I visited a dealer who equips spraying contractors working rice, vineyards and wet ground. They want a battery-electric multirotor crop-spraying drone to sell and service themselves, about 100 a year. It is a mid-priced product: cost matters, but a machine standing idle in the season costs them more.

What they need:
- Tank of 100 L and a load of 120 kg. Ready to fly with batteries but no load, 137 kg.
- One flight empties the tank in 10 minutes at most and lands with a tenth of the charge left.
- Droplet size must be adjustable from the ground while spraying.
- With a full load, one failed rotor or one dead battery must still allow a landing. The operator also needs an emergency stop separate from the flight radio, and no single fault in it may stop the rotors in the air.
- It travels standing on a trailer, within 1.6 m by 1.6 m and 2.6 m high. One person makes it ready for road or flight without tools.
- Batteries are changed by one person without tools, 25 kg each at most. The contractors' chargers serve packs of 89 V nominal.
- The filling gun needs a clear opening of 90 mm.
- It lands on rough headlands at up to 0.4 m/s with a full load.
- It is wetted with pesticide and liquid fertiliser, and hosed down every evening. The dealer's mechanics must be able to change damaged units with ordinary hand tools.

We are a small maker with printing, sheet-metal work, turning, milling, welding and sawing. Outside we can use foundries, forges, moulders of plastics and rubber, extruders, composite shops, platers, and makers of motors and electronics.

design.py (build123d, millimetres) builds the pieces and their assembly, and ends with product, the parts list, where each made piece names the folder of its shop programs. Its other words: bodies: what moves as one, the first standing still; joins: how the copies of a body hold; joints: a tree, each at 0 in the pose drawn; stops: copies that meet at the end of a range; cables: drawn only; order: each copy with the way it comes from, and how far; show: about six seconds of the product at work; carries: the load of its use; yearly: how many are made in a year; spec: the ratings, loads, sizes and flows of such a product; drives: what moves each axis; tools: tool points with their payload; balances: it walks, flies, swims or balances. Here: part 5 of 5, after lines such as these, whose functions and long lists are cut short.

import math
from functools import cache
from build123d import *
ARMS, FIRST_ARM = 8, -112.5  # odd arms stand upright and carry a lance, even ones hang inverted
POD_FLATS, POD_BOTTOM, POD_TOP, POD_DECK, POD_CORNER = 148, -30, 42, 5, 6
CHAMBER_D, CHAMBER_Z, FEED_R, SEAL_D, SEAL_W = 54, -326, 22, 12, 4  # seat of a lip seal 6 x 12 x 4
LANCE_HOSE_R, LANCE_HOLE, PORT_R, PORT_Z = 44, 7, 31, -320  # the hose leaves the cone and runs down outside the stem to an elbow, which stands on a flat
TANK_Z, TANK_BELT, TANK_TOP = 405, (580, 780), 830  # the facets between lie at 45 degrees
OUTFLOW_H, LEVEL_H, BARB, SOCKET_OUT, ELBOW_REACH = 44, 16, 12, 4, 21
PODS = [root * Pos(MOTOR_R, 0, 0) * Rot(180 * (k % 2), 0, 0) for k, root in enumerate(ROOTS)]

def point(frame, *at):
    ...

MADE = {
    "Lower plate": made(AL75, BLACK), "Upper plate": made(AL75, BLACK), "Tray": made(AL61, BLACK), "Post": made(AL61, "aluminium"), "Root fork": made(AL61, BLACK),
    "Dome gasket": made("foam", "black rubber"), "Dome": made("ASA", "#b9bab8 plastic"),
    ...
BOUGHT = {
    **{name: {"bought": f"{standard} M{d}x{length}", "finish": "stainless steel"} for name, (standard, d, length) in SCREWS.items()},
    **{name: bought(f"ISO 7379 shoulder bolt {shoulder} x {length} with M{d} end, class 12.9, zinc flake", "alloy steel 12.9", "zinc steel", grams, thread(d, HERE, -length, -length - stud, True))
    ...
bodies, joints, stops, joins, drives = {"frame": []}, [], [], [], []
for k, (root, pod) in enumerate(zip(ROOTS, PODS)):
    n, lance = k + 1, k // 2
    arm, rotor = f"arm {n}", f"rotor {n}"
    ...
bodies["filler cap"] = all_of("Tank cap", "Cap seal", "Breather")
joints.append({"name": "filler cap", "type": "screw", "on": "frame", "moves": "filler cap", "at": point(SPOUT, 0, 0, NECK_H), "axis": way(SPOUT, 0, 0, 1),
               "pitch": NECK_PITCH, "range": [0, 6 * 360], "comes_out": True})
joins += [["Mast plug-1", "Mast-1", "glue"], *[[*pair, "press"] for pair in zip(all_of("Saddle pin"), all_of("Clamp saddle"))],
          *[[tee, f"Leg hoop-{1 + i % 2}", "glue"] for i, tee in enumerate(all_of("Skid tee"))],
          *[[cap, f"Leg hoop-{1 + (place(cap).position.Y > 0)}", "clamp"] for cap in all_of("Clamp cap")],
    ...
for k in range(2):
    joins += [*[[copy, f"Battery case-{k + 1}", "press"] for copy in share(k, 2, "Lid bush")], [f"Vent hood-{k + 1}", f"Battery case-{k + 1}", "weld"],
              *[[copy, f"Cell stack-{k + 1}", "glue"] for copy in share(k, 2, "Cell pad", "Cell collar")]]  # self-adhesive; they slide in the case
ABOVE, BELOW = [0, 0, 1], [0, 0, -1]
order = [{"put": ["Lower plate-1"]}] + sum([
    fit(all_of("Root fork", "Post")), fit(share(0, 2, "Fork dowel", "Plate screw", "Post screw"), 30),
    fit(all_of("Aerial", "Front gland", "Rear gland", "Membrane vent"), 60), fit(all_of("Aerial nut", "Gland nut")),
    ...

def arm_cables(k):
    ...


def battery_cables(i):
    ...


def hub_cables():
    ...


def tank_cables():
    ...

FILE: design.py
# Rails
#   89 V      two 24S 36 Ah batteries side by side, 168 Wh/kg, 100.8 V full, 480 A in loaded hover and 1130 A at full thrust: cells, monitor with fuse, 60 mm2 links, 50 mm2 leads,
#   48 V      pump supply, 20 A, from the bus rings, by a fuse and a lead for each: two pumps of 150 W and four atomiser motors of 160 W
#   12 V flight    two converters of 5 A from the bus rings, each behind its own fuse, capacitor and diode on the hub board: flight controller.
#             Radio, camera and satellite receiver hang on its current-limited ports. No wet lead touches this rail.
#   12 V stop 1, 2   one from each converter, ahead of its diode, by fuses of their own: a stop channel, and its cut-off receiver
#   12 V payload   converter 1, ahead of its diode, so that converter 2 flies on through any short: radar by a fuse, and a 5 V regulator with a fuse each for meter and level sensor
# Drivers and inputs
#   rotor motors 1 to 8      the drive in each pod, 150 A and 200 peak (35 N m takes 154): two 16 mm2 leads from its arm plug, three 8 mm2 phase leads,
#                            and its own throttle, telemetry and enable wires from the hub board; no brake, no encoder
#   atomiser motors, pumps   their built-in drivers: a lead from the pump supply, and one from the hub board with the enable and a PWM output of the controller for each
#   battery monitors         cell taps, thermistors and power button inside each battery; charge, current and heat go by the main plugs' signal pins to the hub board.
#                            That is one CAN line, ended in the two monitors. A monitor switches on only into a matching voltage, and in flight it only warns.
#   radar                    supply, and a CAN line of its own to the controller, from the hub board
#   flow meter, level sensor supply from the hub board; pulses and a voltage go back through resistors
#   camera                   supply and video at the radio's camera port
#   receiver, radio          sockets of the flight controller; the radio's two aerials hang under the hub
#   stop channels 1 and 2    each has its own converter, fuse, receiver, aerial, plugs, leads and self-holding relay, and feeds every enable through a diode and 1 kilohm of its own:
#                            either alone keeps the rotors turning, and a shorted enable wire can't pull a channel down.
#                            A relay that has dropped picks up only on a fresh arming pulse. The controller reads both relays and both link signals, and arms for flight
#                            only after it has seen each relay drop and pick up; if they differ in flight it lands, and on the ground it holds the throttles at zero.
#   cut-off receivers 1, 2   the emergency stop: a hand-held sender, apart from the radio and the controller, has a circuit and a key for each channel;
#                            both keys together cut drives, pumps and atomisers. For work between the rotors both battery plugs are pulled.
# Liquid: outflow, flow meter, pump, a tee under the hub, a 6 mm hose without a joint through each upright arm, elbow, nozzle body, disc; 11 L/min in all at 2 bar.
# The tees' check valves keep the tank from siphoning out, and the breather lets air in behind the liquid.
cables = sum([*map(arm_cables, range(ARMS)), *map(battery_cables, range(2)), hub_cables(), tank_cables()], [])

ROTOR_NAMES, DISC_NAMES = [f"rotor {k + 1}" for k in range(ARMS)], [f"disc {k + 1}" for k in range(0, ARMS, 2)]
product = {
    "name": "Eight-rotor crop spraying drone, 100 L",
    "yearly": 100,
    "pieces": {**{name: {"folder": name.lower().replace(" ", "_"), **entry} for name, entry in MADE.items()}, **BOUGHT},
    "bodies": bodies, "joins": joins, "joints": joints, "stops": stops, "drives": drives, "cables": cables, "order": order,
    "tools": [{"on": "Tank-1", "at": [0, 0, sum(TANK_BELT) / 2], "payload_kg": 120}],
    "balances": True,
    "carries": [{"on": ["Tank-1"], "newtons": 1180}],
    "show": [{"move": dict.fromkeys(ROTOR_NAMES, 360), "seconds": 1},
             {"move": {**dict.fromkeys(ROTOR_NAMES, 2520), **dict.fromkeys(DISC_NAMES, 3600)}, "seconds": 3, "steady": True},
             {"move": dict.fromkeys(ROTOR_NAMES, 2880), "seconds": 1},
             {"move": {name: value for joint in joints for name, value in joint.get("after", {}).items()}, "seconds": 0.8},
             {"move": {f"fold {k + 1}": 90 for k in range(ARMS)}, "seconds": 1.2},
             {"move": {f"catch {k + 1}": 0 for k in range(ARMS)}, "seconds": 0.2}],
    "spec": {"grams": 137000, "volts": 89,  # 257 kg at take-off less 120 kg of load; as built it is 19 kg more, and a full load then takes 19.9 N m and 535 A to hover
             "flows": [{"of": "water", "bar": 3, "in": point(PODS[0], LANCE_HOSE_R, 0, PORT_Z + ELBOW_REACH - 2), "out": point(PODS[0], FEED_R, 0, CHAMBER_Z + 1), "bore": 2.5}],
             "loads": [{"on": "Pod-1", "newtons": 600, "way": ABOVE, "at": point(PODS[0], 0, 0, POD_TOP)}]},  # a rotor's thrust at its motor's peak torque
}
